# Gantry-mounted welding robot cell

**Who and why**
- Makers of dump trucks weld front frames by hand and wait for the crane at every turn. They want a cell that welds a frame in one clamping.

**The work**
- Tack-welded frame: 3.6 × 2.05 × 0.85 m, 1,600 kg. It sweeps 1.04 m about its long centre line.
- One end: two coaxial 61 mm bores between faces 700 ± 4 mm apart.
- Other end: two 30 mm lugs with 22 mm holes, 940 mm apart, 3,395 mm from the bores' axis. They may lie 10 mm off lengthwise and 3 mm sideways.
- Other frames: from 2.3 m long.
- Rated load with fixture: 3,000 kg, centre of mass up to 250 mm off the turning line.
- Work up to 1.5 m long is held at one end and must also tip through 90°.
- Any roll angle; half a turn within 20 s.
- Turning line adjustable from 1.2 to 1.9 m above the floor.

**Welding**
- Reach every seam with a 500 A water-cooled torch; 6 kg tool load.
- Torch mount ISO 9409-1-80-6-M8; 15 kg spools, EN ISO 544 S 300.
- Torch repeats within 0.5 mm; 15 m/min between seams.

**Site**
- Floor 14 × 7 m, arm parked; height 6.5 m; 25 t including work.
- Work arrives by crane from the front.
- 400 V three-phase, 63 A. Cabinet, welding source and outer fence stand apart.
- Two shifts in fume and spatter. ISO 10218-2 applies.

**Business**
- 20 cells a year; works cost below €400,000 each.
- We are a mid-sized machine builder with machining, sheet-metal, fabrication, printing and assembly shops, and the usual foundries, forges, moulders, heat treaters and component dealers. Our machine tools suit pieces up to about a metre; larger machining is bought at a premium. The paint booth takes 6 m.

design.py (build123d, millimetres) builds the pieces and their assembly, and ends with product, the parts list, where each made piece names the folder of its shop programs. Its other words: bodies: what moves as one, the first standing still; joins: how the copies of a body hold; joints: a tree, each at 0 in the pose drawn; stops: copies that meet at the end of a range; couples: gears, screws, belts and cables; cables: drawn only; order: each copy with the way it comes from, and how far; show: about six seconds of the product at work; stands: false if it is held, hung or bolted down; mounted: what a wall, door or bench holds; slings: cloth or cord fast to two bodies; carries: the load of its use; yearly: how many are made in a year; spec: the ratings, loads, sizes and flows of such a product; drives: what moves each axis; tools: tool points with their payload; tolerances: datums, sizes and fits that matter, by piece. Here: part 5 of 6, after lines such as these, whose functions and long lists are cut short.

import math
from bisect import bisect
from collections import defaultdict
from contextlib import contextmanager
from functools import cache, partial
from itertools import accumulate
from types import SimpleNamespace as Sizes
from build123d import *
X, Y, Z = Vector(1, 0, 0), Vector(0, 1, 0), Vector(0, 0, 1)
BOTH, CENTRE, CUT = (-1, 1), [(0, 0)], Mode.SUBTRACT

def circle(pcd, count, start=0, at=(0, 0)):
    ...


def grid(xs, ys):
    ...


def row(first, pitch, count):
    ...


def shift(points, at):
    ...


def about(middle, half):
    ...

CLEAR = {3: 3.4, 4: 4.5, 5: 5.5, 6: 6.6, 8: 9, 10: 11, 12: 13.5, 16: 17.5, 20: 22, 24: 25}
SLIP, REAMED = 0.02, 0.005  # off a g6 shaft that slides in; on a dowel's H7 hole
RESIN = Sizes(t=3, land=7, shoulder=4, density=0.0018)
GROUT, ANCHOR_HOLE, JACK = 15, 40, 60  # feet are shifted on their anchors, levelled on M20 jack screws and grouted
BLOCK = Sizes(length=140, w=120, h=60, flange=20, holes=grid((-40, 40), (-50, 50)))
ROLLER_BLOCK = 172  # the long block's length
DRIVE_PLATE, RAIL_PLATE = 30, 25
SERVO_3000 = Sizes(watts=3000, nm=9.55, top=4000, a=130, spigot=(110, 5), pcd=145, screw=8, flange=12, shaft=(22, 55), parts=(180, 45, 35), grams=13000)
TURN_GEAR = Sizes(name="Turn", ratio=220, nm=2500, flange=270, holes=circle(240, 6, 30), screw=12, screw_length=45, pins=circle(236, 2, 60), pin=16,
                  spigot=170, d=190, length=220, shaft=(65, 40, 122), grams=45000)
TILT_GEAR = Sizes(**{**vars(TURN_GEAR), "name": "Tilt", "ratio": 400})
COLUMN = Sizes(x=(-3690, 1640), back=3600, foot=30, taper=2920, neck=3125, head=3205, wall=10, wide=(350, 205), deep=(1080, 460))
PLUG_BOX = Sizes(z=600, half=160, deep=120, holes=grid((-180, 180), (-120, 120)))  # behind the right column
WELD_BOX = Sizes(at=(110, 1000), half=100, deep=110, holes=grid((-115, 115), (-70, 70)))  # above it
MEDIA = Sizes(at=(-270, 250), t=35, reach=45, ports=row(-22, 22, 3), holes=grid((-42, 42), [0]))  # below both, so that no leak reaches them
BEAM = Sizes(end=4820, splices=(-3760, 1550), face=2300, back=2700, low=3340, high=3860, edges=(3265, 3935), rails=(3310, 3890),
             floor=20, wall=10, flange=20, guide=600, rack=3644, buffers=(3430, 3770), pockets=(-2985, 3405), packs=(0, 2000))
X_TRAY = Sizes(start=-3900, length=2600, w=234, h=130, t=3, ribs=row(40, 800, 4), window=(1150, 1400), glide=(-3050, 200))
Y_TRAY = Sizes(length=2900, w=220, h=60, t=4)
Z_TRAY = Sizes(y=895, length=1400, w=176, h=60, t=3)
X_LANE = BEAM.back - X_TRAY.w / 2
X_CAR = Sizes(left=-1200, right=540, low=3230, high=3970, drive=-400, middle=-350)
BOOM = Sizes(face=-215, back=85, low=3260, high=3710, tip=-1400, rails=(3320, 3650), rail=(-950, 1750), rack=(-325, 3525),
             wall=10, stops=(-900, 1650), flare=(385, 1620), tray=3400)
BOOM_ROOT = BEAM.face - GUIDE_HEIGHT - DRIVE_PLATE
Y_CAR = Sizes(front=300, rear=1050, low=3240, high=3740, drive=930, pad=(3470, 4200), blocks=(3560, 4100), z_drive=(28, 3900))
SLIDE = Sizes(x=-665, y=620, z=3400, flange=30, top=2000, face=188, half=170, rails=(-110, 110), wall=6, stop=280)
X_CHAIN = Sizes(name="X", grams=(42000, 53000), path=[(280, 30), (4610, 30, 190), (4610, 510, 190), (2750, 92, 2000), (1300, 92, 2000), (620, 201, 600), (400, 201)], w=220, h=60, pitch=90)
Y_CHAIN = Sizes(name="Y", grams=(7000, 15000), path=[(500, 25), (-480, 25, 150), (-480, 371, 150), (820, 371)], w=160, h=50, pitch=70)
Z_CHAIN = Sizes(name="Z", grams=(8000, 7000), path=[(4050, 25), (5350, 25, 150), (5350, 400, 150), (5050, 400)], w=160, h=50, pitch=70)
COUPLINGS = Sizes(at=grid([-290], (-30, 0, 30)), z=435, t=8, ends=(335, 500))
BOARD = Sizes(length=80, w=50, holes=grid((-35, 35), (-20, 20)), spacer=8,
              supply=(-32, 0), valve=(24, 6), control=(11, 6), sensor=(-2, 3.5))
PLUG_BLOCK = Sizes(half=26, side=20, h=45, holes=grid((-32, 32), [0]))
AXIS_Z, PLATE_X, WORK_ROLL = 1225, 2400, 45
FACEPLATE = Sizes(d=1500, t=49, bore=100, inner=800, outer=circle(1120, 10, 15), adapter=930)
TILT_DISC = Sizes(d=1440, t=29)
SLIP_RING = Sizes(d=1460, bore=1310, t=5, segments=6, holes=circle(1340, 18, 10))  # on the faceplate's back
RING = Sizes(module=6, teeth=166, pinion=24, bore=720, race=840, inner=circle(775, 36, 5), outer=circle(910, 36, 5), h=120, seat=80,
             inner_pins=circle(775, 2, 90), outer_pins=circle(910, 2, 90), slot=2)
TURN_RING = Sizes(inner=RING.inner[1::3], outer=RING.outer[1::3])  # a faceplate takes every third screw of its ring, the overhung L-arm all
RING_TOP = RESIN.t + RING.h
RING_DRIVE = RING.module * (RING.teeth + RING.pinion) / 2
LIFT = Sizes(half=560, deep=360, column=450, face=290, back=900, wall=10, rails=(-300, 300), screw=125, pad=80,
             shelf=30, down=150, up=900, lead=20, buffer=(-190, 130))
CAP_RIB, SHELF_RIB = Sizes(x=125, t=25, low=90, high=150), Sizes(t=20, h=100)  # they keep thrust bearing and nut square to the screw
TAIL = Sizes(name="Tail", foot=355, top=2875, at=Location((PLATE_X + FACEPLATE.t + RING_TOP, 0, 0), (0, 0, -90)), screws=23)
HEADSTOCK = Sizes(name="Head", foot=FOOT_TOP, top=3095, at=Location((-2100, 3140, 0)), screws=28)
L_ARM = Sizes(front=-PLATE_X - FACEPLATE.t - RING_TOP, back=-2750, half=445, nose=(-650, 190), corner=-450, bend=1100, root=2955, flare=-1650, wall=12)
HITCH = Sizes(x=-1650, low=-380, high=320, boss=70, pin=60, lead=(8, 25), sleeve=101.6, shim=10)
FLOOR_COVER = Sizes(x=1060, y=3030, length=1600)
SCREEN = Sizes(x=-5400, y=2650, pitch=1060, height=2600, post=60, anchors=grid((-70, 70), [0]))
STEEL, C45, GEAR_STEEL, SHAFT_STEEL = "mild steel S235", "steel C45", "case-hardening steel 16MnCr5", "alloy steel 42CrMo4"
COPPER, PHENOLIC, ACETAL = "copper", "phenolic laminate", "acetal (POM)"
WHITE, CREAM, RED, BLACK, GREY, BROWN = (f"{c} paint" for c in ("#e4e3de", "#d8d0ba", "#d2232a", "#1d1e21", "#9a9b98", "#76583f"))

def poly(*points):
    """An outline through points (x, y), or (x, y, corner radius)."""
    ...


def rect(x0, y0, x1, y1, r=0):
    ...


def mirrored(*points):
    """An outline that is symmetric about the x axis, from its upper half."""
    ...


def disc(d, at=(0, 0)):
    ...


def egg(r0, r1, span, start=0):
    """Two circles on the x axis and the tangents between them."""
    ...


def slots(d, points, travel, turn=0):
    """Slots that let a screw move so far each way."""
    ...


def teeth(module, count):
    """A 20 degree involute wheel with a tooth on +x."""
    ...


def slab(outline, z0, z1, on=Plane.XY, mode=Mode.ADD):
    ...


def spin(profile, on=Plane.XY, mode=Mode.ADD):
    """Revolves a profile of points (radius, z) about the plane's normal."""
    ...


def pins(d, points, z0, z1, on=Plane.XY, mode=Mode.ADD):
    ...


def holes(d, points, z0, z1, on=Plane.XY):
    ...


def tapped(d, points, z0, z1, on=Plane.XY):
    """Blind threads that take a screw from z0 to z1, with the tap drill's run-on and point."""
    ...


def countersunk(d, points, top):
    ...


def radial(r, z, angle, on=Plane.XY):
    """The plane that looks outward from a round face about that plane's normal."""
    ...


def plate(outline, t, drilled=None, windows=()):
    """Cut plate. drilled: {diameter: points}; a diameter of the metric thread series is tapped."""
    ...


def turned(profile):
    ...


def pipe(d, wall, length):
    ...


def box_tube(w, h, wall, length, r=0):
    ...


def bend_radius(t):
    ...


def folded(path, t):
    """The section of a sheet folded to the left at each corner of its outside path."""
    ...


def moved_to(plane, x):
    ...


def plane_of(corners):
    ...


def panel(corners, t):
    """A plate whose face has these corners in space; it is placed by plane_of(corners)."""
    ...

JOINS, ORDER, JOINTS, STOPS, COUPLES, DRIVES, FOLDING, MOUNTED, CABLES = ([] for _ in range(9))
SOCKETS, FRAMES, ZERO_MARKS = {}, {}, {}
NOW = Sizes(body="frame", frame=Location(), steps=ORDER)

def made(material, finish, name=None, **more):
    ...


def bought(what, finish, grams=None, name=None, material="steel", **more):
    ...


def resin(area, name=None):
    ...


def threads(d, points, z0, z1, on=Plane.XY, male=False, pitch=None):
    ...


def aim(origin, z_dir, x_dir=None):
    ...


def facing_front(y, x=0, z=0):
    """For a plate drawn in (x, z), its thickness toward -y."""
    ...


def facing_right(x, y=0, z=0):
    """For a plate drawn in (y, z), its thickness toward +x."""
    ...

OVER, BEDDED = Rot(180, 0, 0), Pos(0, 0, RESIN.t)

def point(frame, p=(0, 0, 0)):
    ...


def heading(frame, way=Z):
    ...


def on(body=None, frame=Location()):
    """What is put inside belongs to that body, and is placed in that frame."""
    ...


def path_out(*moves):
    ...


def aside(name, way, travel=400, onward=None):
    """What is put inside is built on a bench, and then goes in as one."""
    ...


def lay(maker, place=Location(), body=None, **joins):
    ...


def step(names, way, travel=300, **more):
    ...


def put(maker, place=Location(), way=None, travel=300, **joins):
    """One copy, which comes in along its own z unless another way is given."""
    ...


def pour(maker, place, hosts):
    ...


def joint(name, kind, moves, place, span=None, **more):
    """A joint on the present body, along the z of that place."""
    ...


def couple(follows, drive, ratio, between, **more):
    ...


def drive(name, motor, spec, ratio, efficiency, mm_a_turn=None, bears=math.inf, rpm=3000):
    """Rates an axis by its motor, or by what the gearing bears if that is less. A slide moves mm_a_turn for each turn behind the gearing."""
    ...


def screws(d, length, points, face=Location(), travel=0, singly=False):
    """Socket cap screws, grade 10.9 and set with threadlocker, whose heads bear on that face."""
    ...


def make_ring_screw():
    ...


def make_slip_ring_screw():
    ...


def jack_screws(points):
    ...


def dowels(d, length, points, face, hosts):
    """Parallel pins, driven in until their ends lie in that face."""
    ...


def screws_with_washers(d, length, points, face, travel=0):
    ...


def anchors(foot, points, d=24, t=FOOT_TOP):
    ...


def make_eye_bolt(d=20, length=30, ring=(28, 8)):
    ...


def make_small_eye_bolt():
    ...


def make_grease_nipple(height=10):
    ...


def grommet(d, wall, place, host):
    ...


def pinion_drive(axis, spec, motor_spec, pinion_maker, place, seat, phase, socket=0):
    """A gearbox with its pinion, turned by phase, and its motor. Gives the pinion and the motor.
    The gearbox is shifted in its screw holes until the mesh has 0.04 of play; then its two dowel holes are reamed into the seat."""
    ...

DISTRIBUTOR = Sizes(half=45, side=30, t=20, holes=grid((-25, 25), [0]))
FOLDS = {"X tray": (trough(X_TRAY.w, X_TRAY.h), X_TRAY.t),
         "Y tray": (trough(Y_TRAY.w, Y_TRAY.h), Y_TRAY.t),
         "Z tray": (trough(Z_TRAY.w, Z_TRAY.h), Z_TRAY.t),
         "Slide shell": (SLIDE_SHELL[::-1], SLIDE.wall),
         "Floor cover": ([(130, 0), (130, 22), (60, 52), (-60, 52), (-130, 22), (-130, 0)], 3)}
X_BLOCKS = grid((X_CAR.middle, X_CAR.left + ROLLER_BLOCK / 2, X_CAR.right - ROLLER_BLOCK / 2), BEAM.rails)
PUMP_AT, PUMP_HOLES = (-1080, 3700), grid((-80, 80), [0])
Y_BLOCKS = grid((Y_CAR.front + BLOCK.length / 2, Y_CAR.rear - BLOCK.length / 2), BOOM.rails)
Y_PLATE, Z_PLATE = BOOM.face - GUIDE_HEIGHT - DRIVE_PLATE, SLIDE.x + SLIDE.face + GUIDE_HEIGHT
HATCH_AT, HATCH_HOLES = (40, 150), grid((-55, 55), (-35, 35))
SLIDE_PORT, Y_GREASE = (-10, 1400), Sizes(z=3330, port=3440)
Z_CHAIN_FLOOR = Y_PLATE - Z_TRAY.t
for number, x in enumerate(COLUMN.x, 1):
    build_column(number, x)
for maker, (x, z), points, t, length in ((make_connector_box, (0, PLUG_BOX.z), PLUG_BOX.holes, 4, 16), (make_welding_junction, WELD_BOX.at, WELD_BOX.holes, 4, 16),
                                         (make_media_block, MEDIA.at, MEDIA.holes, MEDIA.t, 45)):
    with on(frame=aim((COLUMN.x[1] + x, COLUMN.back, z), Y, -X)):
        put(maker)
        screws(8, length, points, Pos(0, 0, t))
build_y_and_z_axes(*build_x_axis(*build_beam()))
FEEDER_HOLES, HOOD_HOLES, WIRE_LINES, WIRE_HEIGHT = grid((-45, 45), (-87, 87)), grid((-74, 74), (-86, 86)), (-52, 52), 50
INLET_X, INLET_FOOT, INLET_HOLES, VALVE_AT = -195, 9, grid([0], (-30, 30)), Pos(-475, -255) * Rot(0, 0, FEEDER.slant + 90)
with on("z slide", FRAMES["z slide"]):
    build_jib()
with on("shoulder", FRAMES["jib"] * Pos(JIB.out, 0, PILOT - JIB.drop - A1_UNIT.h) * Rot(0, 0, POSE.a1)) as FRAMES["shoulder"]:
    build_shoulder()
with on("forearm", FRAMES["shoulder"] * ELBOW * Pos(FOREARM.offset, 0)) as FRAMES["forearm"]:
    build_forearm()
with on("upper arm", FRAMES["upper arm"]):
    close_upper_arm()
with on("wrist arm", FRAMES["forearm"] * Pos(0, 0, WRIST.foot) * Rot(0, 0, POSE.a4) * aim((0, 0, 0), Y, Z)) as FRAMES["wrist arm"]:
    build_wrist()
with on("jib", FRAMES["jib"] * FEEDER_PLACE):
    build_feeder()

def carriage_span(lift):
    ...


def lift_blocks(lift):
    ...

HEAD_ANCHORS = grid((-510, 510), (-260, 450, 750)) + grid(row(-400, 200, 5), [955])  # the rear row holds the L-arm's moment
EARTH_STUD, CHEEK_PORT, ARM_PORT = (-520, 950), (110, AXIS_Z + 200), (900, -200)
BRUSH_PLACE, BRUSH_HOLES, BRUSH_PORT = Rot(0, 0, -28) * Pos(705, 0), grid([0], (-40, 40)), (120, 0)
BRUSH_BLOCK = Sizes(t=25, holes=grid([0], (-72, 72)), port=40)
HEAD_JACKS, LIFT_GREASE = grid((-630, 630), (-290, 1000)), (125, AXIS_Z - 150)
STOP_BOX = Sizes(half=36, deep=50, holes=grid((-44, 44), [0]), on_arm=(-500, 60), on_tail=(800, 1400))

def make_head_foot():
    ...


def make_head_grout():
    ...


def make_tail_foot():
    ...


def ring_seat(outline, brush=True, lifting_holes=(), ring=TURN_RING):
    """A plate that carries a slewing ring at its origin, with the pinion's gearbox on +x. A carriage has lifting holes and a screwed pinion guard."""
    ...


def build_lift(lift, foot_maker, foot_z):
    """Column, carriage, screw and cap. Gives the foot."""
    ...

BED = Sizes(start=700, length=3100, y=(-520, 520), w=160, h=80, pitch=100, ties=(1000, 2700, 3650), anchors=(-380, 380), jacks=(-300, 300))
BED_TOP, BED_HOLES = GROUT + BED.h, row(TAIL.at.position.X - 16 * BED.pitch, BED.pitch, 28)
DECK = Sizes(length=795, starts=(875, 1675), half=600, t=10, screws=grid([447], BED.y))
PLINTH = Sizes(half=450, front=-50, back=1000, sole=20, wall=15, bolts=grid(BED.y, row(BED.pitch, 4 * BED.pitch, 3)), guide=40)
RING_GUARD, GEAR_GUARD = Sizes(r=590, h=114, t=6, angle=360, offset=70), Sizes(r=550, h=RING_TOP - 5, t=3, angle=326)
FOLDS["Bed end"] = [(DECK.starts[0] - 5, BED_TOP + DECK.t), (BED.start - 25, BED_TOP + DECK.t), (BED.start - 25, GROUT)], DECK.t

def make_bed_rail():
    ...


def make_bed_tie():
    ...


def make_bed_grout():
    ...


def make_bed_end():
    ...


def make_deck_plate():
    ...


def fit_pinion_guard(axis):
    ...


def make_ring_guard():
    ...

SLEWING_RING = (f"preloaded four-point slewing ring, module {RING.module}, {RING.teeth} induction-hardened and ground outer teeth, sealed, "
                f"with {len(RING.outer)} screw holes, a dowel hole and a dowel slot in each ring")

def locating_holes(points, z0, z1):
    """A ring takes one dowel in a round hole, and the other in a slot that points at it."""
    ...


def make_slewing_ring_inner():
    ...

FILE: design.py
@bought(SLEWING_RING, "blackened steel", 165000, threads=threads(16, RING.outer, RING.h, RING.h - 44))
def make_slewing_ring_gear():
    with BuildPart() as p:
        r = RING.race / 2
        slab(teeth(RING.module, RING.teeth), 10, 90)
        pins(960, CENTRE, 90, RING.h)
        spin([(0, 0), (r, 0), (r, 45), (r + 12, 45), (r + 12, 75), (r, 75), (r, RING.h), (0, RING.h)], mode=CUT)
        holes(16, RING.outer, RING.h - 44, RING.h)
        locating_holes(RING.outer_pins, RING.h - 40, RING.h)
    return p.part


@resin(math.pi / 4 * (RING.race ** 2 - RING.bore ** 2))
def make_ring_bed():
    return plate(disc(RING.race), RESIN.t, {RING.bore: CENTRE, CLEAR[16]: RING.inner + RING.inner_pins})


def ring_axis(axis, body, place, seat, ring, gear_spec, span, fit_disc, t, turn=0, sense=1):
    """A slewing ring on the seat at that place, its drive behind the seat, and the disc that it carries. Ring and disc hang on dowels while their screws are started."""
    ratio = RING.teeth / RING.pinion
    joint(axis, "hinge", body, place if sense > 0 else place * OVER, span)
    with on(frame=place):
        pour(make_ring_bed, Location(), seat)
        dowels(16, 60, RING.inner_pins, Pos(0, 0, 60 - DRIVE_PLATE), seat)
        _, wheel = step([lay(make_slewing_ring_inner, BEDDED), lay(make_slewing_ring_gear, BEDDED * Rot(0, 0, turn), body)], Z)
        screws(16, 110, ring.inner, BEDDED * Pos(0, 0, RING.seat), 180)
        pinion, motor = pinion_drive(axis, gear_spec, SERVO_3000, "Ring pinion", Pos(RING_DRIVE, 0, -DRIVE_PLATE), seat, 180 / RING.pinion - turn * ratio, -90)
        if NOW.body.endswith("carriage"):
            with on(frame=Pos(RING_DRIVE, 0)):
                fit_pinion_guard(axis)
        with on(body, Pos(0, 0, RING_TOP) * Rot(0, 0, turn)):
            with aside(f"{axis} disc", Z, 300):
                dowels(16, 60, RING.outer_pins, Pos(0, 0, -35) * OVER, fit_disc())
            step([lay(make_ring_screw, Pos(x, y, t)) for x, y in ring.outer], Z, 100)
    couple(f"{axis} pinion", axis, -sense * ratio, (pinion, wheel))
    drive(axis, motor, SERVO_3000, ratio * gear_spec.ratio, 0.8, bears=0.95 * ratio * gear_spec.nm)

@made(STEEL, "#6b6a6c steel")
def make_faceplate():
    with BuildPart() as p:
        pins(FACEPLATE.d, CENTRE, 0, FACEPLATE.t)  # flame-cut and ground on both faces, since no lathe swings it
        holes(FACEPLATE.bore, CENTRE, 0, FACEPLATE.t)
        holes(20, circle(FACEPLATE.inner, 12) + FACEPLATE.outer[::5], 0, FACEPLATE.t)
        holes(12, FACEPLATE.outer, 0, FACEPLATE.t)
        holes(16 + REAMED, RING.outer_pins, 0, FACEPLATE.t)
        tapped(6, SLIP_RING.holes, 0, 12)
        countersunk(16, TURN_RING.outer, FACEPLATE.t)
    return p.part


@made(STEEL, "steel")
def make_index_block():
    r = FACEPLATE.d / 2
    return plate(rect(r - 5, -18, r + 22, 18) - disc(FACEPLATE.d), 25)


@made(COPPER, "copper")
def make_slip_ring_segment():
    with BuildPart() as p:
        revolve(Plane.XZ * rect(SLIP_RING.bore / 2, 0, SLIP_RING.d / 2, SLIP_RING.t), Axis.Z, 360 / SLIP_RING.segments - 0.05)
        countersunk(6, SLIP_RING.holes[:3], SLIP_RING.t)
    return p.part


@made(PHENOLIC, "#6b4a2f plastic")
def make_brush_insulator():
    """The return cable touches only the brush, so no welding current has a way through the bearings or the earth lead."""
    with BuildPart() as p:
        slab(rect(-25, -85, 25, 85), 0, BRUSH_BLOCK.t)
        tapped(8, BRUSH_HOLES, BRUSH_BLOCK.t, BRUSH_BLOCK.t - 15)
        holes(CLEAR[8], BRUSH_BLOCK.holes, 0, BRUSH_BLOCK.t)
    return p.part


@bought("sprung earth brush 600 A in its holder", "brass", 1400, material="brass")
def make_earth_brush():
    with BuildPart() as p:
        tip = RING_TOP - SLIP_RING.t - BRUSH_BLOCK.t
        slab(rect(-25, -52, 25, 52, 10), 0, 10)
        spin([(0, 10), (25, 10), (25, 78), (22, 78), (22, tip), (0, tip)])
        holes(CLEAR[8], BRUSH_HOLES, 0, 10)
    return p.part


def fit_faceplate():
    faceplate = put(make_faceplate)
    for turn in (Rot(0, 0, angle) for angle in row(60, 90, 4)):
        put(make_index_block, turn, heading(turn, X), 40, weld=faceplate)
    with on(frame=OVER):
        for angle in row(0, 360 / SLIP_RING.segments, SLIP_RING.segments):
            put(make_slip_ring_segment, Rot(0, 0, angle), travel=30)
        step([lay(make_slip_ring_screw, Pos(x, y, SLIP_RING.t)) for x, y in SLIP_RING.holes], Z, 30)
    return faceplate


def faceplate_axis(axis, body, place, seat, turn, sense):
    with on(frame=place * BRUSH_PLACE) as FRAMES[f"{axis} brush"]:
        grommet(BRUSH_BLOCK.port, DRIVE_PLATE, Pos(*BRUSH_PORT, -DRIVE_PLATE), seat)
        put(make_brush_insulator)
        screws(8, 45, BRUSH_BLOCK.holes, Pos(0, 0, BRUSH_BLOCK.t))
        put(make_earth_brush, Pos(0, 0, BRUSH_BLOCK.t))
        screws(8, 25, BRUSH_HOLES, Pos(0, 0, BRUSH_BLOCK.t + 10))
    ring_axis(axis, body, place, seat, TURN_RING, TURN_GEAR, (-180, 180), fit_faceplate, FACEPLATE.t, turn, sense)
    with on(body, place * Pos(0, 0, RING_TOP + FACEPLATE.t) * Rot(0, 0, turn)):
        step([lay(make_eye_bolt, Pos(x, y)) for x, y in FACEPLATE.outer[::5]], Z, 60)


ROOT_BOLTS, ROOT_PINS = grid(row(-420, 120, 8), (-510, 510)), grid([0], (-510, 510))
TILT_X = HEADSTOCK.at.position.X
ARM_INSIDE = L_ARM.back + L_ARM.wall, L_ARM.front - DRIVE_PLATE
FOLDS["Arm nose"] = [(-300, L_ARM.half), (L_ARM.corner, L_ARM.half), L_ARM.nose, (L_ARM.nose[0], -L_ARM.nose[1]),
                     (L_ARM.corner, -L_ARM.half), (-300, -L_ARM.half)], L_ARM.wall
PANEL_HOLES, BUTTONS = grid([0], (-88, 88)), grid([0], row(-54, 36, 4))


def arm_outline(end):
    r = bend_radius(L_ARM.wall) + L_ARM.wall
    return mirrored((*L_ARM.nose, r), (L_ARM.corner, L_ARM.half, r), (end, L_ARM.half))


@made(STEEL, WHITE)
def make_tilt_disc():
    with BuildPart() as p:
        add(plate(disc(TILT_DISC.d), TILT_DISC.t, {20: ROOT_BOLTS, RING.bore: CENTRE, 16 + REAMED: RING.outer_pins + ROOT_PINS}))
        countersunk(16, RING.outer, TILT_DISC.t)
    return p.part


def root_outline():
    return mirrored((L_ARM.back - TILT_X, 460), (-480, 560), (480, 560, 20))


@resin(root_outline().area - disc(RING.bore).area)
def make_root_bed():
    return plate(root_outline() & disc(TILT_DISC.d), RESIN.t, {CLEAR[20]: ROOT_BOLTS + ROOT_PINS, 40: RING.outer, RING.bore: CENTRE})


@made(STEEL, GREY)
def make_arm_root():
    return plate(root_outline(), DRIVE_PLATE, {CLEAR[20]: ROOT_BOLTS, 16 + REAMED: ROOT_PINS, 600: CENTRE})


@made(STEEL, WHITE)
def make_arm_front():
    return ring_seat(arm_outline(L_ARM.bend))


@made(STEEL, WHITE)
def make_arm_back():
    return plate(arm_outline(L_ARM.root), L_ARM.wall, {290: [(RING_DRIVE, 0)], 70: [ARM_PORT], 6: CENTRE, 22: [STOP_BOX.on_arm],
                                                       5: shift(STOP_BOX.holes, STOP_BOX.on_arm)})


@made(STEEL, WHITE)
def make_arm_chord():
    (x0, x1), y = ARM_INSIDE, FOLDS["Arm nose"][0][0][0]
    return plate(poly((x0, y), (x1, y), (x1, L_ARM.bend), (L_ARM.front, L_ARM.bend), (L_ARM.flare, L_ARM.root), (x0, L_ARM.root)), L_ARM.wall)


ARM_WEB = [(x, y, side * (L_ARM.half - L_ARM.wall)) for x, y, side in ((L_ARM.flare - 20, L_ARM.root - 6, -1), (L_ARM.front - 15, L_ARM.bend, -1),
                                                                       (L_ARM.front - 15, L_ARM.bend, 1), (L_ARM.flare - 20, L_ARM.root - 6, 1))]


@made(STEEL, GREY)
def make_arm_web():
    return panel(ARM_WEB, L_ARM.wall)


@made(STEEL, WHITE)
def make_arm_nose():
    with BuildPart() as p:
        w = ARM_INSIDE[1] - ARM_INSIDE[0]
        slab(folded(*FOLDS["Arm nose"]), 0, w)
        for d, points in ((6, [(y, w / 2) for _, y in PANEL_HOLES]), (22, [(0, w / 2)])):
            holes(d, points, L_ARM.nose[0], L_ARM.nose[0] + L_ARM.wall, Plane.YZ)
    return p.part


JOG_STATION = "jog station with four hold-to-run buttons, 24 V, IP65"


@bought(JOG_STATION, WHITE, 500, material="aluminium")
def make_jog_station():
    with BuildPart() as p:
        slab(rect(-55, -98, 55, 98, 6), 0, 6)
        slab(rect(-50, -78, 50, 78, 6), 6, 22)
        holes(CLEAR[6], PANEL_HOLES, 0, 6)
    return p.part


def make_button():
    return turned([(0, 0), (15, 0), (15, 5), (12, 5), (12, 10, 2), (0, 10)])


for name, colour in (("Lift button", "#2a4a9a"), ("Turn button", "#d2232a")):
    bought(JOG_STATION, f"{colour} plastic", 8, name, "PC")(make_button)


EMERGENCY_STOP = "emergency stop, latching, two opening contacts, 24 V, in an IP65 box"


@bought(EMERGENCY_STOP, "#e8c21a plastic", 160, material="PC")
def make_stop_box():
    with BuildPart() as p:
        half = STOP_BOX.half
        slab(rect(-half - 16, -12, half + 16, 12, 5), 0, 5)
        slab(rect(-half, -half, half, half, 6), 0, STOP_BOX.deep)
        holes(CLEAR[5], STOP_BOX.holes, 0, 5)
    return p.part


@bought(EMERGENCY_STOP, "#d2232a plastic", 40, material="PC")
def make_stop_button():
    return turned([(0, 0), (14, 0), (14, 20), (20, 20), (20, 34, 6), (0, 34)])


def fit_emergency_stop(place):
    step([lay(make_stop_box, place), lay(make_stop_button, place * Pos(0, 0, STOP_BOX.deep))], heading(place), 50)
    screws(5, 16, STOP_BOX.holes, place * Pos(0, 0, 5))


def build_l_arm():
    with on(frame=Pos(0, 0, AXIS_Z)):
        dowels(16, 60, ROOT_PINS, facing_front(L_ARM.root, TILT_X), "Tilt disc-1")
        with aside("L-arm", -Y):
            root = put(make_arm_root, facing_front(L_ARM.root + DRIVE_PLATE, TILT_X))
            back = put(make_arm_back, facing_right(L_ARM.back), -Y, weld=root)
            chords = [put(make_arm_chord, Pos(0, 0, z), -Y, weld=[root, back]) for z in (-L_ARM.half, L_ARM.half - L_ARM.wall)]
            nose = put(make_arm_nose, facing_right(ARM_INSIDE[0]), weld=[back, *chords])
            front = put(make_arm_front, facing_right(ARM_INSIDE[1]), weld=[nose, *chords])
            put(make_arm_web, plane_of(ARM_WEB).location, X, weld=[front, *chords])
            grommet(70, L_ARM.wall, facing_right(ARM_INSIDE[0], *ARM_PORT) * OVER, back)
            put(make_ring_guard, facing_right(L_ARM.front, RING_GUARD.offset), weld=front)  # set toward the pinion, which it also encloses
            pour(make_root_bed, facing_front(L_ARM.root + DRIVE_PLATE + RESIN.t, TILT_X), root)
        screws(20, 65, ROOT_BOLTS, facing_front(L_ARM.root, TILT_X), 1000, singly=True)
        with on(frame=facing_front(L_ARM.nose[0], sum(ARM_INSIDE) / 2)):
            step([lay(make_jog_station), *[lay(f"{'Turn' if abs(y) < 30 else 'Lift'} button", Pos(x, y, 22)) for x, y in BUTTONS]], Z, 50)
            screws(6, 16, PANEL_HOLES, Pos(0, 0, 6))
        fit_emergency_stop(aim((L_ARM.back, *STOP_BOX.on_arm), -X, Y))
        put(make_grease_nipple, aim((L_ARM.back, 0, 0), -X), travel=15)
        faceplate_axis("turn", "work", facing_right(L_ARM.front), front, WORK_ROLL, 1)


# ---------------------------------------------------------------- Fixtures and the work: x along the axis, y across the frame, z its height

ADAPTER_BOLTS = circle(FACEPLATE.inner, 6, 30)
CRADLE = Sizes(x=25 - PLATE_X, deck=-140, cheek=375, top=160, box=(-2180, -1560), box_top=85, tube=(-2045, 20), bar=grid((-2195, -1900), [0]),
               post=35, eyes=[p for angle in (50, 130) for p in circle(680, 1, angle)], stop=(-2170, -240))
YOKE = Sizes(x=PLATE_X - 25, fork=150, plate=2170, link=1960, beam=(1885, -140), jaw=470, cheek=20, gap=26, lug=(-20, 10), screw=1745, under=-70)
JAW_NUT = Sizes(t=20, half=24, travel=10, slot=15, holes=grid([0], about(0, (YOKE.gap + YOKE.cheek) / 2)))
SEGMENT_BOLTS = [p for p in circle(FACEPLATE.inner, 6) if p[1] < 1]
TUBE_EYE, BEAM_EYE, YOKE_EYES = radial(88.9 / 2, 185, 0), radial(70, 245, 90), grid((-105, 105), [12.5])


@made(STEEL, CREAM)
def make_adapter_disc():
    return plate(disc(FACEPLATE.adapter), 25, {CLEAR[20]: circle(FACEPLATE.inner, 12), 12: CRADLE.eyes, 130: CENTRE})


@made(STEEL, CREAM)
def make_cradle_deck():
    outline = mirrored((CRADLE.x, 420), (-1860, 420, 20), (-1860, 95, 40), (CRADLE.box[1], 95, 20))
    return plate(outline, 20, {HITCH.sleeve + 0.4: [(HITCH.x, 0)]}, [rect(-2300, y - 90, -1960, y + 90, 40) for y in (-235, 235)])


@made(STEEL, CREAM)
def make_cradle_gusset():
    return plate(poly((0, 0), (480, 0), (480, -40), (30, -260), (0, -260)), 20)


@made(STEEL, BLACK)
def make_cradle_cheek():
    with BuildPart() as p:
        slab(poly((CRADLE.x, CRADLE.deck), (-1880, CRADLE.deck), (-1880, CRADLE.top), (-2215, CRADLE.top), (-2215, -20, 30), (CRADLE.x, 60)), 0, 30)
        tapped(16, [(x, -15) for x, _ in CRADLE.bar], CRADLE.top, CRADLE.top - 20, Plane((0, 0, 0), X, Y))
    return p.part


@made(STEEL, "zinc steel")
def make_rest_bar():
    return plate(rect(-2230, -32, -1865, 32, 8), 25, {CLEAR[16]: CRADLE.bar + grid((-2130, -1965), [0])})


@made(STEEL, BLACK)
def make_rest_post():
    return pipe(42, 12, CRADLE.post)


@made(STEEL, BLACK)
def make_side_stop():
    (x, z), top = CRADLE.stop, CRADLE.deck - 20  # for frames of other types
    return plate(poly((x - 60, top), (x - 45, z - 45, 15), (x + 45, z - 45, 15), (x + 60, top)), 25, {20: [CRADLE.stop]})


@made(STEEL, CREAM)
def make_tongue_side():
    return plate(rect(CRADLE.box[0], CRADLE.deck, CRADLE.box[1], CRADLE.box_top), 15)


@made(STEEL, WHITE)
def make_tongue_top():
    return plate(rect(CRADLE.box[0], -85, CRADLE.box[1], 85, 8), 25, {HITCH.sleeve + 0.4: [(HITCH.x, 0)], 20: [(-1800, 0)]})


@made(STEEL, WHITE)
def make_cross_tube():
    with BuildPart() as p:
        add(pipe(88.9, 8, CRADLE.cheek - 95))
        holes(12, CENTRE, -20, 0, TUBE_EYE)
    return p.part


@made(STEEL, CREAM)
def make_tube_flange():
    return plate(disc(128), 15, {50: CENTRE})


@made(STEEL, CREAM)
def make_hitch_sleeve():
    return pipe(HITCH.sleeve, 20, HITCH.high - HITCH.low - HITCH.shim)


@made(STEEL, "zinc steel")
def make_hitch_shim():
    """The frame is craned in with this much play; then one of a set of rings, 6 to 14 thick, is pushed into the gap, and the pin goes through it."""
    return plate(disc(HITCH.sleeve), HITCH.shim, {HITCH.pin + 0.6: CENTRE})


@made(STEEL, CREAM)
def make_jack_arm():
    return plate(egg(50, 45, 380), 20, {20: [(380, 0)]})  # a rest for frames of other types


HITCH_PIN = HITCH.high - HITCH.low + 2 * HITCH.boss


@made(C45, "steel")
def make_hitch_pin():
    with BuildPart() as p:
        r, (taper_r, taper_z) = HITCH.pin / 2, HITCH.lead
        spin([(0, 0), (r - taper_r, 0), (r, taper_z), (r, HITCH_PIN - 1), (0, HITCH_PIN - 1)])
        tapped(20, CENTRE, 0, 33)
        tapped(20, CENTRE, HITCH_PIN - 1, HITCH_PIN - 34)
    return p.part


@made(STEEL, "zinc steel")
def make_pin_washer():
    return plate(disc(90), 12, {CLEAR[20]: CENTRE})


@made(STEEL, CREAM)
def make_adapter_segment():
    return plate(disc(FACEPLATE.adapter) & rect(-500, -500, 500, 45), 25, {CLEAR[20]: SEGMENT_BOLTS})


@made(STEEL, BLACK)
def make_yoke_fork():
    return plate(poly((YOKE.x, -320), (YOKE.x, 40), (2230, 150, 20), (YOKE.plate, 150), (YOKE.plate, -120), (2240, -290, 90)), 25)


@made(STEEL, BLACK)
def make_yoke_plate():
    with BuildPart() as p:
        slab(rect(-185, -120, 185, 150, 15), 0, 25)
        tapped(12, YOKE_EYES, -150, -130, Plane.XZ)
    return p.part


@made(STEEL, CREAM)
def make_yoke_neck():
    return pipe(114.3, 12.5, YOKE.plate - 25 - YOKE.link)


@made(STEEL, CREAM)
def make_yoke_link():
    return plate(poly((-150, -220, 10), (150, -220, 10), (150, -60), (75, 130, 30), (-75, 130, 30), (-150, -60)), 25, {40: CENTRE})


@made(STEEL, CREAM)
def make_yoke_beam():
    with BuildPart() as p:
        add(box_tube(100, 140, 10, 1040))
        holes(12, CENTRE, -20, 0, BEAM_EYE)
    return p.part


@made(STEEL, CREAM)
def make_yoke_cap():
    return plate(rect(-60, -80, 60, 80, 10), 8, {CLEAR[8]: CENTRE})


@made(STEEL, CREAM)
def make_yoke_gusset():
    (x, z), link = YOKE.beam, YOKE.link - 25
    return plate(poly((x - 45, z + 70), (link, z + 70), (link, z + 185), (link - 12, z + 185), (x - 45, z + 82)), 12)


@made(STEEL, BLACK)
def make_clamp_jaw():
    """The clamp screw passes between a pair of these."""
    with BuildPart() as p:
        x, lip, seat, under = YOKE.beam[0] - 50, YOKE.screw - 32, YOKE.lug[0], YOKE.under
        slab(poly((x, -190), (x, 55, 15), (lip + 74, 55, 10), (lip + 74, seat, 6), (lip, seat), (lip, under), (lip + 72, under, 6), (lip + 84, -190)), 0, YOKE.cheek)
        tapped(10, [(YOKE.screw, YOKE.cheek / 2)], -under, -under - 18, Plane.XZ)
    return p.part


@made(STEEL, "zinc steel")
def make_jaw_nut():
    """It is shifted in its slots to meet a lug that is 10 off along the frame and 3 across."""
    side = JAW_NUT.holes[1][1] + JAW_NUT.slot
    return plate(rect(-JAW_NUT.half, -side, JAW_NUT.half, side, 4), JAW_NUT.t, {20: CENTRE}, slots(JAW_NUT.slot, JAW_NUT.holes, JAW_NUT.travel))


@bought("dump truck front frame, tack-welded: the customer's work", "#7c7f86 steel", 1450000, prop=True)
def make_truck_frame():
    outer = [(-1480, 520), (-1055, 535), (-660, 541, 250), (-380, 400, 300), (-70, 515, 250), (90, 484), (1400, 480)]
    inner = [(1400, 344), (90, 344), (-100, 330, 200), (-275, 215), (-440, 215), (-660, 440, 200), (-1480, 470)]
    side = poly((-1480, 318), (-1400, 318), (-1055, 175), (-700, -15, 400), (1400, -15), (1400, -175), (130, -175, 300), (-240, -250), (-480, -410, 100), (-1480, -410))
    with BuildPart() as p:
        for s in BOTH:
            slab(poly(*[(q[0], s * q[1], *q[2:]) for q in outer + inner]), -420, 330)
        slab(rect(-1480, -500, -1440, 500), -420, 330)
        slab(side, -600, 600, Plane.XZ, Mode.INTERSECT)
        slab(rect(-440, -230, -275, 230), -260, -25)  # cross member
        slab(rect(-415, -170, -300, 170, 15), -45, 0, mode=CUT)
        with BuildPart(mode=Mode.PRIVATE) as bumper:
            slab(poly((1340, 170), (1400, 170), (1696, 43), (1696, -25), (1400, -155), (1340, -155)), -1020, 1020, Plane.XZ)
            slab(poly((1355, 152), (1397, 152), (1678, 31), (1678, -13), (1397, -137), (1355, -137)), -1020, 1020, Plane.XZ, CUT)
            slab(mirrored((1330, 1020), (1345, 1020), (1700, 445)), -200, 200, mode=Mode.INTERSECT)
        add(bumper.part)
        for s in BOTH:
            slab(poly((1120, -20), (1345, 190), (1405, 190), (1700, 58), (1700, -20)), *about(s * 448, 8), Plane.XZ)  # bumper ribs
            slab(poly((1100, s * 350), (1115, s * 210), (1345, s * 170), (1345, s * 350)), -40, -20)
            slab(rect(1660, s * YOKE.jaw - 45, 1770, s * YOKE.jaw + 45, 10), *YOKE.lug)
            holes(CLEAR[20], [(YOKE.screw, s * YOKE.jaw)], *YOKE.lug)
            slab(poly((-440, s * 215), (-440, s * 320), (-740, s * 450, 50), (-760, s * 280, 50), (-600, s * 290)), -20, 5)  # axle lugs
            holes(50, [(-682, s * 350)], -20, 5)
            holes(28, [(1180, s * 260), (1280, s * 250)], -40, -20)
        slab(mirrored((-1790, 130, 110), (-1470, 420), (-1440, 420)), HITCH.low - 30, HITCH.low)
        pins(180, [(HITCH.x, 0)], HITCH.low - HITCH.boss, HITCH.low)
        holes(HITCH.pin + 1, [(HITCH.x, 0)], HITCH.low - HITCH.boss, HITCH.low)
    return p.part


@bought("dump truck front frame, tack-welded: the customer's work", "#b98449 steel", 150000, prop=True)
def make_truck_hitch():
    plan = mirrored((-1800, 120, 100), (-1540, 210), (-1490, 400), (-1430, 535, 40), (-1055, 535), (-1055, 420), (-1120, 400), (-1110, 270, 50), (-1230, 300),
                    (-1215, 235, 25), (-1346, 221, 40))
    z = HITCH.high
    with BuildPart() as p:
        slab(poly((-1810, z), (-1480, z), (-1480, z - 2), (-1400, z - 2), (-1055, 175), (-1055, 210), (-1400, z + 34), (-1810, z + 34)), -600, 600, Plane.XZ)
        slab(plan, 0, 500, mode=Mode.INTERSECT)
        spin([(0, z), (95, z), (95, z + HITCH.boss - 10), (85, z + HITCH.boss), (0, z + HITCH.boss)], moved_to(Plane.XY, HITCH.x))
        holes(HITCH.pin + 1, [(HITCH.x, 0)], z, 500)
        holes(30, grid([-1162], (-335, 335)) + grid([-1262], (-275, 275)), 0, 500)
    return p.part


def build_fixtures():
    with on("work"):
        with aside("cradle", X):
            adapter = put(make_adapter_disc, facing_right(-PLATE_X))
            deck = put(make_cradle_deck, Pos(0, 0, CRADLE.deck - 20), X, weld=adapter)
            sleeve = put(make_hitch_sleeve, Pos(HITCH.x, 0, HITCH.low), weld=deck)
            walls = []
            for s in BOTH:
                put(make_cradle_gusset, facing_front(s * 120 + 10, CRADLE.x, CRADLE.deck - 20), -Z, weld=[adapter, deck])
                walls.append(put(make_tongue_side, facing_front(s * 72.5 + 7.5), Z, weld=deck))
                flange = put(make_tube_flange, aim((CRADLE.tube[0], s * 80, CRADLE.tube[1]), Y * s), weld=walls[-1])
                with on(frame=aim((CRADLE.tube[0], s * 95, CRADLE.tube[1]), Y * s, Z)):
                    tube = put(make_cross_tube, weld=flange)
                    put(make_small_eye_bolt, TUBE_EYE.location, travel=40)
                put(make_cradle_cheek, facing_front(s * (CRADLE.cheek + 15) + 15), Y * s, weld=[adapter, deck, tube])
            put(make_side_stop, facing_front(-CRADLE.cheek), -Z, weld=deck)
            put(make_tongue_top, Pos(0, 0, CRADLE.box_top), weld=[*walls, sleeve])
            put(make_jack_arm, Pos(-1880, -190, CRADLE.deck - 40) * Rot(0, 0, -35), -Z, weld=deck)
        screws(20, 65, ADAPTER_BOLTS, facing_right(CRADLE.x), 950)
        for s in BOTH:
            put(make_rest_bar, Pos(0, s * (CRADLE.cheek + 15), CRADLE.top))
            step([lay(make_rest_post, Pos(x, s * (CRADLE.cheek + 15), CRADLE.top + 25)) for x, _ in CRADLE.bar], Z, 60)
            screws(16, 80, CRADLE.bar, Pos(0, s * (CRADLE.cheek + 15), CRADLE.top + 25 + CRADLE.post))
        step([lay(make_small_eye_bolt, facing_right(CRADLE.x, y, z)) for y, z in CRADLE.eyes], X, 40)
        screws(20, 65, [CRADLE.stop], facing_front(-CRADLE.cheek - 25))
        put(make_eye_bolt, Pos(-1800, 0, CRADLE.box_top + 25), travel=60)
        screws(20, 45, [(380, 0)], Pos(-1880, -190, CRADLE.deck - 20) * Rot(0, 0, -35))
    with on("tail plate"):
        with aside("yoke", -X):
            segment = put(make_adapter_segment, facing_right(YOKE.x))
            forks = [put(make_yoke_fork, facing_front(y), -X, weld=segment) for y in (-YOKE.fork, YOKE.fork + 25)]
            cross = put(make_yoke_plate, facing_right(YOKE.plate - 25), -X, weld=forks)
            neck = put(make_yoke_neck, facing_right(YOKE.link), -X, weld=cross)
            link = put(make_yoke_link, facing_right(YOKE.link - 25), -X, weld=neck)
            beam = put(make_yoke_beam, facing_front(520, *YOKE.beam), -X, weld=link)
            put(make_yoke_gusset, facing_front(6), Z, weld=[beam, link])
            for s in BOTH:
                put(make_yoke_cap, aim((YOKE.beam[0], s * 520, YOKE.beam[1]), Y * s, X), weld=beam)
                for y in about(s * YOKE.jaw + YOKE.cheek / 2, (YOKE.gap + YOKE.cheek) / 2):
                    put(make_clamp_jaw, facing_front(y), -X, weld=beam)
                with on(frame=Pos(YOKE.screw, s * YOKE.jaw, YOKE.under) * OVER):
                    put(make_jaw_nut, way=-X, travel=80)
                    screws_with_washers(10, 40, JAW_NUT.holes, Pos(0, 0, JAW_NUT.t))
            put(make_small_eye_bolt, facing_front(520, *YOKE.beam) * BEAM_EYE.location, travel=40)
            step([lay(make_small_eye_bolt, Pos(YOKE.plate - z, y, 150)) for y, z in YOKE_EYES], Z, 40)
        screws(20, 65, [(y, -z) for y, z in SEGMENT_BOLTS], aim((YOKE.x, 0, 0), -X, Y), 800)
    with on("work"):
        NOW.steps.append({"put": [lay(make_truck_frame), lay(make_truck_hitch)], **path_out((Y, 600), (Z, 520), (Z - Y, 1500))})
        put(make_hitch_shim, Pos(HITCH.x, 0, HITCH.high - HITCH.shim), -X, 250)
        put(make_hitch_pin, Pos(HITCH.x, 0, HITCH.low - HITCH.boss), travel=900)
        for place in (Pos(HITCH.x, 0, HITCH.low - HITCH.boss) * OVER, Pos(HITCH.x, 0, HITCH.high + HITCH.boss)):
            put(make_pin_washer, place, travel=50)
            screws(20, 45, CENTRE, place * Pos(0, 0, 12))
    with on("tail plate"):
        screws(20, 100, grid([YOKE.screw], about(0, YOKE.jaw)), Pos(0, 0, YOKE.lug[1]))


# ---------------------------------------------------------------- Screen and floor cover

@made(STEEL, GREY)
def make_screen_foot():
    return plate(rect(-100, -100, 100, 100, 10), 10, {CLEAR[12]: SCREEN.anchors})


@made(STEEL, WHITE)
def make_screen_post():
    return box_tube(SCREEN.post, SCREEN.post, 4, SCREEN.height - 10 - SCREEN.post)


@made(STEEL, GREY)
def make_screen_rail():
    return box_tube(SCREEN.post, SCREEN.post, 4, 2 * SCREEN.pitch + SCREEN.post)


@made(STEEL, "#2c2d28 paint")
def make_screen_panel():
    return plate(rect(SCREEN.post / 2, 60, SCREEN.pitch - SCREEN.post / 2, SCREEN.height - SCREEN.post), 2)


@made(STEEL, RED)
def make_floor_cover():
    return plate(folded(*FOLDS["Floor cover"]), FLOOR_COVER.length)


def build_screen():
    with on(frame=Pos(SCREEN.x, SCREEN.y)):
        with aside("screen", -X):
            top = put(make_screen_rail, aim((0, -SCREEN.post / 2, SCREEN.height - SCREEN.post / 2), Y, X))
            posts = [put(make_screen_post, Pos(0, y, 10), -Z, weld=top) for y in row(0, SCREEN.pitch, 3)]
            feet = [put(make_screen_foot, Pos(0, k * SCREEN.pitch), -Z, weld=post) for k, post in enumerate(posts)]
            for k in range(2):
                put(make_screen_panel, facing_right(0, k * SCREEN.pitch), weld=[top, *posts[k:k + 2]])
        for k, foot in enumerate(feet):
            anchors(foot, shift(SCREEN.anchors, (0, k * SCREEN.pitch)), 12, 10)


def build_positioner():
    with on(frame=HEADSTOCK.at):
        foot = build_lift(HEADSTOCK, make_head_foot, GROUT)
        anchors(foot, HEAD_ANCHORS)
        MOUNTED.append(pour(make_head_grout, Location(), foot))
        with on("head carriage"):  # the tilt is for short work, without the tailstock
            ring_axis("tilt", "l arm", facing_front(0, z=AXIS_Z), "Head carriage-1", RING, TILT_GEAR, (-135, 45), partial(put, make_tilt_disc), TILT_DISC.t, sense=-1)
    with on("l arm"):
        build_l_arm()
    with aside("bed", Z):
        rails = [put(make_bed_rail, facing_right(BED.start, y, BED_TOP - BED.h / 2), Z) for y in BED.y]
        ties = [put(make_bed_tie, Pos(x, 0, GROUT), Z, weld=rails) for x in BED.ties]
        put(make_bed_end, facing_front(DECK.half), Z, weld=rails)
        jack_screws(grid(BED.ties, BED.jacks))
    for x, tie in zip(BED.ties, ties):
        anchors(tie, grid([x], BED.anchors))
    MOUNTED.append(pour(make_bed_grout, Location(), rails + ties))
    for x in DECK.starts:
        put(make_deck_plate, Pos(x, 0, BED_TOP))
        screws(8, 25, DECK.screws, Pos(x, 0, BED_TOP + DECK.t))
    with on(frame=TAIL.at):
        build_lift(TAIL, make_tail_foot, TAIL.foot - 30)
        screws_with_washers(16, 45, PLINTH.bolts, Pos(0, 0, BED_TOP + PLINTH.sole))
        fit_emergency_stop(facing_right(LIFT.column, *STOP_BOX.on_tail))
        with on("tail carriage"):
            faceplate_axis("tail turn", "tail plate", facing_front(0, z=AXIS_Z), "Tail carriage-1", -WORK_ROLL - 30, -1)


build_positioner()
build_screen()
MOUNTED.append(put(make_floor_cover, facing_front(FLOOR_COVER.y, FLOOR_COVER.x), Z))  # it only lies on the floor
with on(frame=Pos(0, 0, AXIS_Z) * Rot(WORK_ROLL, 0, 0)) as FRAMES["work"]:
    build_fixtures()


# ---------------------------------------------------------------- Cables and hoses

HEAVY, HYBRID, MEDIUM, SLIM = 14.5, 13, 11.5, 7  # motor cables for 3000, 1500, 750 and up to 200 W
TRUNK, ARM_TRUNK, WELDING, SIGNAL, HOSE, GREASE = 24, 18, 24, 4, 8, 4
ORANGE, BLOCK_PORT = "#d9622b plastic", RESIN.t + 50  # a block's grease inlet lies on its end, this far from the plate
HATCH_TOP = HATCH_AT[1] + PLUG_BLOCK.side


def via(body, *points, frame=None):
    """Points (x, y, z) or (x, y, z, direction) in the body's own frame."""
    place = FRAMES.get(frame or body, Location())
    return [[body, point(place, p[:3]), heading(place, p[3]) if len(p) > 3 else None] for p in points]


def cable(d, *legs, to=None, finish="black rubber"):
    through = [list(p) for leg in legs for p in leg] + ([SOCKETS[to]] if to else [])
    for before, here, after in zip(through[:1] + through, through, through[1:] + through[-1:]):
        chords = [(Vector(*b[1]) - Vector(*a[1])).normalized() for a, b in ((before, here), (here, after)) if a is not b]
        here[2] = here[2] or heading(Location(), sum(chords, Vector()))
    CABLES.append({"d": d, "finish": finish, "through": through})


def from_box(x, way):
    """Out of the connector box's underside and onto the floor behind the column."""
    x += COLUMN.x[1]
    return via("frame", (x, COLUMN.back + 60, PLUG_BOX.z - PLUG_BOX.half, -Z), (x, COLUMN.back + 60, 250, -Z), (x, COLUMN.back + way, 14, Y))


def from_junction(k):
    """A work return, out of the welding junction's side and onto the floor."""
    x, y, z = COLUMN.x[1] + WELD_BOX.at[0] + WELD_BOX.half, COLUMN.back + WELD_BOX.deep / 2, WELD_BOX.at[1] + 40 * k
    return via("frame", (x, y, z, X), (x + 90 + 40 * k, y, z - 130, -Z), (x + 90 + 40 * k, y + 40, 250, -Z), (x - 60, y + 380 + 180 * k, 40, -X))


def grease_line(*legs):
    cable(GREASE, *legs, finish="clear")

def wire_gantry():
    (x0, z0), (x1, z1), tray = X_CHAIN.path[0], X_CHAIN.path[-1], BEAM.edges[1] + X_TRAY.t
    (y0, h0), (y1, h1), boom = Y_CHAIN.path[0], Y_CHAIN.path[-1], BOOM.tray + Y_TRAY.t
    column, under = COLUMN.x[1], BEAM.high + 35
    starts = ([(x, 90, PLUG_BOX.z + PLUG_BOX.half) for x in (-130, -104)] + [(WELD_BOX.at[0], WELD_BOX.deep / 2, WELD_BOX.at[1] + WELD_BOX.half)]
              + [(MEDIA.at[0] + x, MEDIA.t / 2, MEDIA.at[1] + MEDIA.reach) for x in MEDIA.ports])
    for (d, k), (u, v, w) in zip(((TRUNK, -50), (TRUNK, -24), (WELDING, 2), (HOSE, 20), (HOSE, 30), (HOSE, 40)), starts):
        x, y, lane = column - 80 + k, COLUMN.back + 90, X_LANE - k
        cable(d, via("frame", (column + u, COLUMN.back + v, w, Z), (column + u, COLUMN.back + v, 1300, Z), (x, y, 3000, Z), (x, y, 3340, Z), (x - 20, 3300, 3860),
                     (x - 300, 2900 + k, 4000, -X), (x - 800, 2850 + k, 3960, -X), (-190, 2850 + k, under, -X), (-323 - k, 2717, under, -Y), (-190, lane, under, X),
                     (130, lane, tray + z0, X), (x0, lane, tray + z0, X)))
        x = 196 - k
        cable(d, via("x carriage", (x1, X_LANE - 30 + k, tray + z1, -X), (x, 2300, 4130, -Y), (x, 1700, 3800, -Z), (x, 1330, boom + h0, -Y), (x, y0, boom + h0, -Y)))
    cable(HYBRID, via("x carriage", (x1, X_LANE + 40, tray + z1, -X), (-150, 2300, 4120), (-400, 1882, 3800, -Z)), to="x")
    cable(SLIM, via("x carriage", (x1, X_LANE + 70, tray + z1, -X), (-300, 2330, 4120), (-950, 2140, 4050, -X), (PUMP_AT[0], 2140, PUMP_AT[1] + 230, -Z)))
    cable(HEAVY, via("y carriage", (172, y1, boom + h1, Y), (172, y1 + 48, boom + h1 + 50, Z), (40, 760, 4090, -Y)), to="z")
    cable(HYBRID, via("y carriage", (154, y1, boom + h1, Y), (108, y1 + 40, boom + h1, -X), (Y_PLATE, y1 + 40, 3790, -X), (-480, 900, 3790, -X)), to="y")
    (fixed, near), (moving, far) = Z_CHAIN.path[0], Z_CHAIN.path[-1]
    drop = Z_CHAIN_FLOOR - far - SLIDE.x

    def through_z_chain(d, k):
        """Lays a lead from the Y chain into the Z chain, and gives its way out on the slide."""
        x, lane = 200 + k, Z_TRAY.y + k - 14
        cable(d, via("y carriage", (x, y1, boom + h1, Y), (120, lane + 5, boom + h1, -X), (Z_CHAIN_FLOOR + 70, lane, 3800, -X),
                     (Z_CHAIN_FLOOR - near, lane, 3895, Z), (Z_CHAIN_FLOOR - near, lane, fixed, Z)))
        return via("z slide", *[(drop, lane - SLIDE.y, z, -Z) for z in (moving - SLIDE.z, SLIDE_PORT[1] + 110)])

    def into_the_slide(d, k, x, y):
        return through_z_chain(d, k) + via("z slide", (SLIDE_PORT[0] + x, SLIDE.half, SLIDE_PORT[1], -Y), (2 * x, y, SLIDE_PORT[1] - 200, -Z))

    cable(TRUNK, into_the_slide(TRUNK, 0, -13, -25), via("z slide", (-10, -25, 700, -Z), (-30, -110, 400), (30, -143, HATCH_TOP, -Z)))
    # Welding cable and hoses hang in loops that are long enough for half a turn of the swivel each way
    cable(WELDING, into_the_slide(WELDING, 54, 13, 25), via("z slide", (20, 25, 500, -Z), (40, -165, 300, -Y), (-60, -290, 100), (-380, -260, -170, -Z)),
          via("jib", (-250, -330, -20)), via("jib", (-170, -110, -75), (0, -260, -15), frame="feeder"),
          via("jib", (115, -145, WIRE_HEIGHT, Y), (115, -74, WIRE_HEIGHT, Y), frame="feed unit"))
    for k, (x, y) in enumerate(COUPLINGS.at):
        cable(HOSE, through_z_chain(HOSE, 18 + 9 * k), via("z slide", (x, y, 900, -Z), (x, y, COUPLINGS.ends[1], -Z)))

    def down_to_the_feeder(k):
        x, y = COUPLINGS.at[k + 1]
        return (via("z slide", (x, y, COUPLINGS.ends[0], -Z), (x, y - 30, 0, -Z))
                + via("jib", (-290 + 10 * k, -200, 100), (-325 + 10 * k, -250, -290, -Z), (-300 + 10 * k, -335, -385, -Y)))

    # The shielding gas ends at the valve, short of the feeder, so its hose hangs in a wider loop behind the liners
    cable(HOSE, via("z slide", (*COUPLINGS.at[0], COUPLINGS.ends[0], -Z)), via("jib", (-360, -30, -330, -Z), (-290, -260, -560, -Y)),
          via("jib", (*point(VALVE_AT, (-45, 0, 24)), heading(VALVE_AT, X)), frame="feeder"))
    cable(HOSE, via("jib", (*point(VALVE_AT, (32, -20, 24)), heading(VALVE_AT, -Y)), (-250, -118, 14, X), frame="feeder"),
          via("jib", (100, -122, 24, X), (150, -74, WIRE_HEIGHT, Y), frame="feed unit"))
    for k in (0, 1):  # cooling water, there and back
        x = 125 + 14 * k
        cable(HOSE, down_to_the_feeder(k), via("jib", (-270 + 10 * k, -420, -290, Z)),
              via("jib", (-300, -90 - 10 * k, -30, X), (0, -90 - 10 * k, -30, X), (x, 80, -30, Y), (x, 126, 20, Z), frame="feeder"),
              via("jib", (x, 74, WIRE_HEIGHT, -Y), frame="feed unit"))


def lay_grease_lines():
    """The pump feeds the X blocks, and through the Y chain the distributor of the Y and Z blocks. Each lift has a distributor, and the L-arm a nipple."""
    outlet, gap = (PUMP_AT[0] + 65, BOOM_ROOT - 60), BEAM.face - BLOCK_PORT
    for k, (x, z) in enumerate(X_BLOCKS):  # through the carriage's window
        side, level, down = (-1 if x < PUMP_AT[0] else 1), 3620 + 10 * k, -900 + 10 * k
        up, end = math.copysign(1, z - level), x - side * ROLLER_BLOCK / 2
        past = [(down + 100, gap, z - up * 80, X), (end - 250, gap, z - up * 80, X)] * (x > X_CAR.middle)
        grease_line(via("x carriage", (*outlet, level, X), (down, gap - 40, level, Y), (down, gap, level + up * 40, Z * up), *past,
                        (end - side * 30, gap, z, X * side), (end, gap, z, X * side)))
    (y0, h0), (y1, h1), boom = Y_CHAIN.path[0], Y_CHAIN.path[-1], BOOM.tray + Y_TRAY.t
    grease_line(via("x carriage", (*outlet, 3780, X), (-800, 2000, 3850), (-300, 1900, 3980, X), (142, 1700, 3800, -Z), (142, 1330, boom + h0, -Y), (142, y0, boom + h0, -Y)))
    gap, out, top, port = BOOM.face - BLOCK_PORT, Y_PLATE - DISTRIBUTOR.t + 5, Y_GREASE.z + DISTRIBUTOR.side, Y_GREASE.port

    def behind_the_carriage(y, up):
        return via("y carriage", (out, y, top, Z), (out, y, port - 15, Z), (Y_PLATE, y, port, X), (gap - 15, y, port, X), (gap, y, port + 15 * up, Z * up))

    grease_line(behind_the_carriage(SLIDE.y, 1), via("y carriage", (gap, 760, 3690, Y), (gap, 870, 3715, Y), (gap, 895, 3740, Z), (gap + 25, 885, 3760, X),
                                                     (-100, y1 + 30, 3765, X), (112, y1 + 30, boom + h1, X), (142, y1, boom + h1, -Y)))
    for y, z in Y_BLOCKS:
        side, up = math.copysign(1, y - SLIDE.y), math.copysign(1, z - port)
        grease_line(behind_the_carriage(SLIDE.y + side * (7.5 - 2.5 * up), up),
                    via("y carriage", (gap, SLIDE.y + side * 120, z, Y * side), (gap, y - side * BLOCK.length / 2, z, Y * side)))
    gap, (lower, upper) = SLIDE.x + SLIDE.face + BLOCK_PORT, (z - BLOCK.length / 2 for z in Y_CAR.blocks)
    for side, y in zip(BOTH, about(SLIDE.y, SLIDE.rails[1])):
        edge, beside = SLIDE.y + side * DISTRIBUTOR.half, y + side * (BLOCK.w / 2 + 6)
        grease_line(via("y carriage", (out, edge, top - 15, Y * side), (gap, y, lower - 30, Z), (gap, y, lower, Z)))
        grease_line(via("y carriage", (out, edge, top - 45, Y * side), (gap, beside, lower - 30, Z), (gap, beside, upper - 110, Z), (gap, y, upper, Z)))
    gap, (y, level), bore = LIFT.face - BLOCK_PORT, LIFT_GREASE, RING.bore / 2
    for lift in (HEADSTOCK, TAIL):
        ends, nut = [], carriage_span(lift)[1] - LIFT.shelf - 10
        for x, z in grid(LIFT.rails, lift_blocks(lift)):
            up = math.copysign(1, z - level)
            ends.append([(x - 50, gap, level + 10 * up, X), (x, gap, level + 70 * up, Z * up), (x, gap, z - up * BLOCK.length / 2, Z * up)])
        ends.append([(-170, gap, level + 25, X), (-110, gap, level + 90, Z), (-110, LIFT.screw, nut - SHELF_RIB.h, Z), (-67.5, LIFT.screw, nut, X)])
        ends.append([(-170, gap, level, X), (-110, gap - 60, level, -Y), (-110, 0, level, -Y), (-bore, -RING.h / 2, AXIS_Z, -X)])
        for z, end in zip(row(level - 25, 10, len(ends)), ends):
            x = LIFT.rails[0] - LIFT.pad - 20 - DISTRIBUTOR.t / 2
            grease_line(via(f"{lift.name.lower()} carriage", (x, y + DISTRIBUTOR.half, z, Y), (x, gap - 15, z, Y), (x + 15, gap, z, X), *end, frame=lift.name))
    grease_line(via("l arm", (ARM_INSIDE[0], 0, AXIS_Z, X), (L_ARM.front - 60, 0, AXIS_Z, X), (L_ARM.front + RING.h / 2, 0, AXIS_Z + 150, Z),
                    (L_ARM.front + RING.h / 2, 0, AXIS_Z + bore, Z)))


def from_board(body, plug):
    return via(body, (plug[0], plug[1] - 1.25, BOARD.spacer + 1.6, Z), (plug[0], plug[1] - 1.25, BOARD.spacer + 9, Z), frame=f"{body} board")
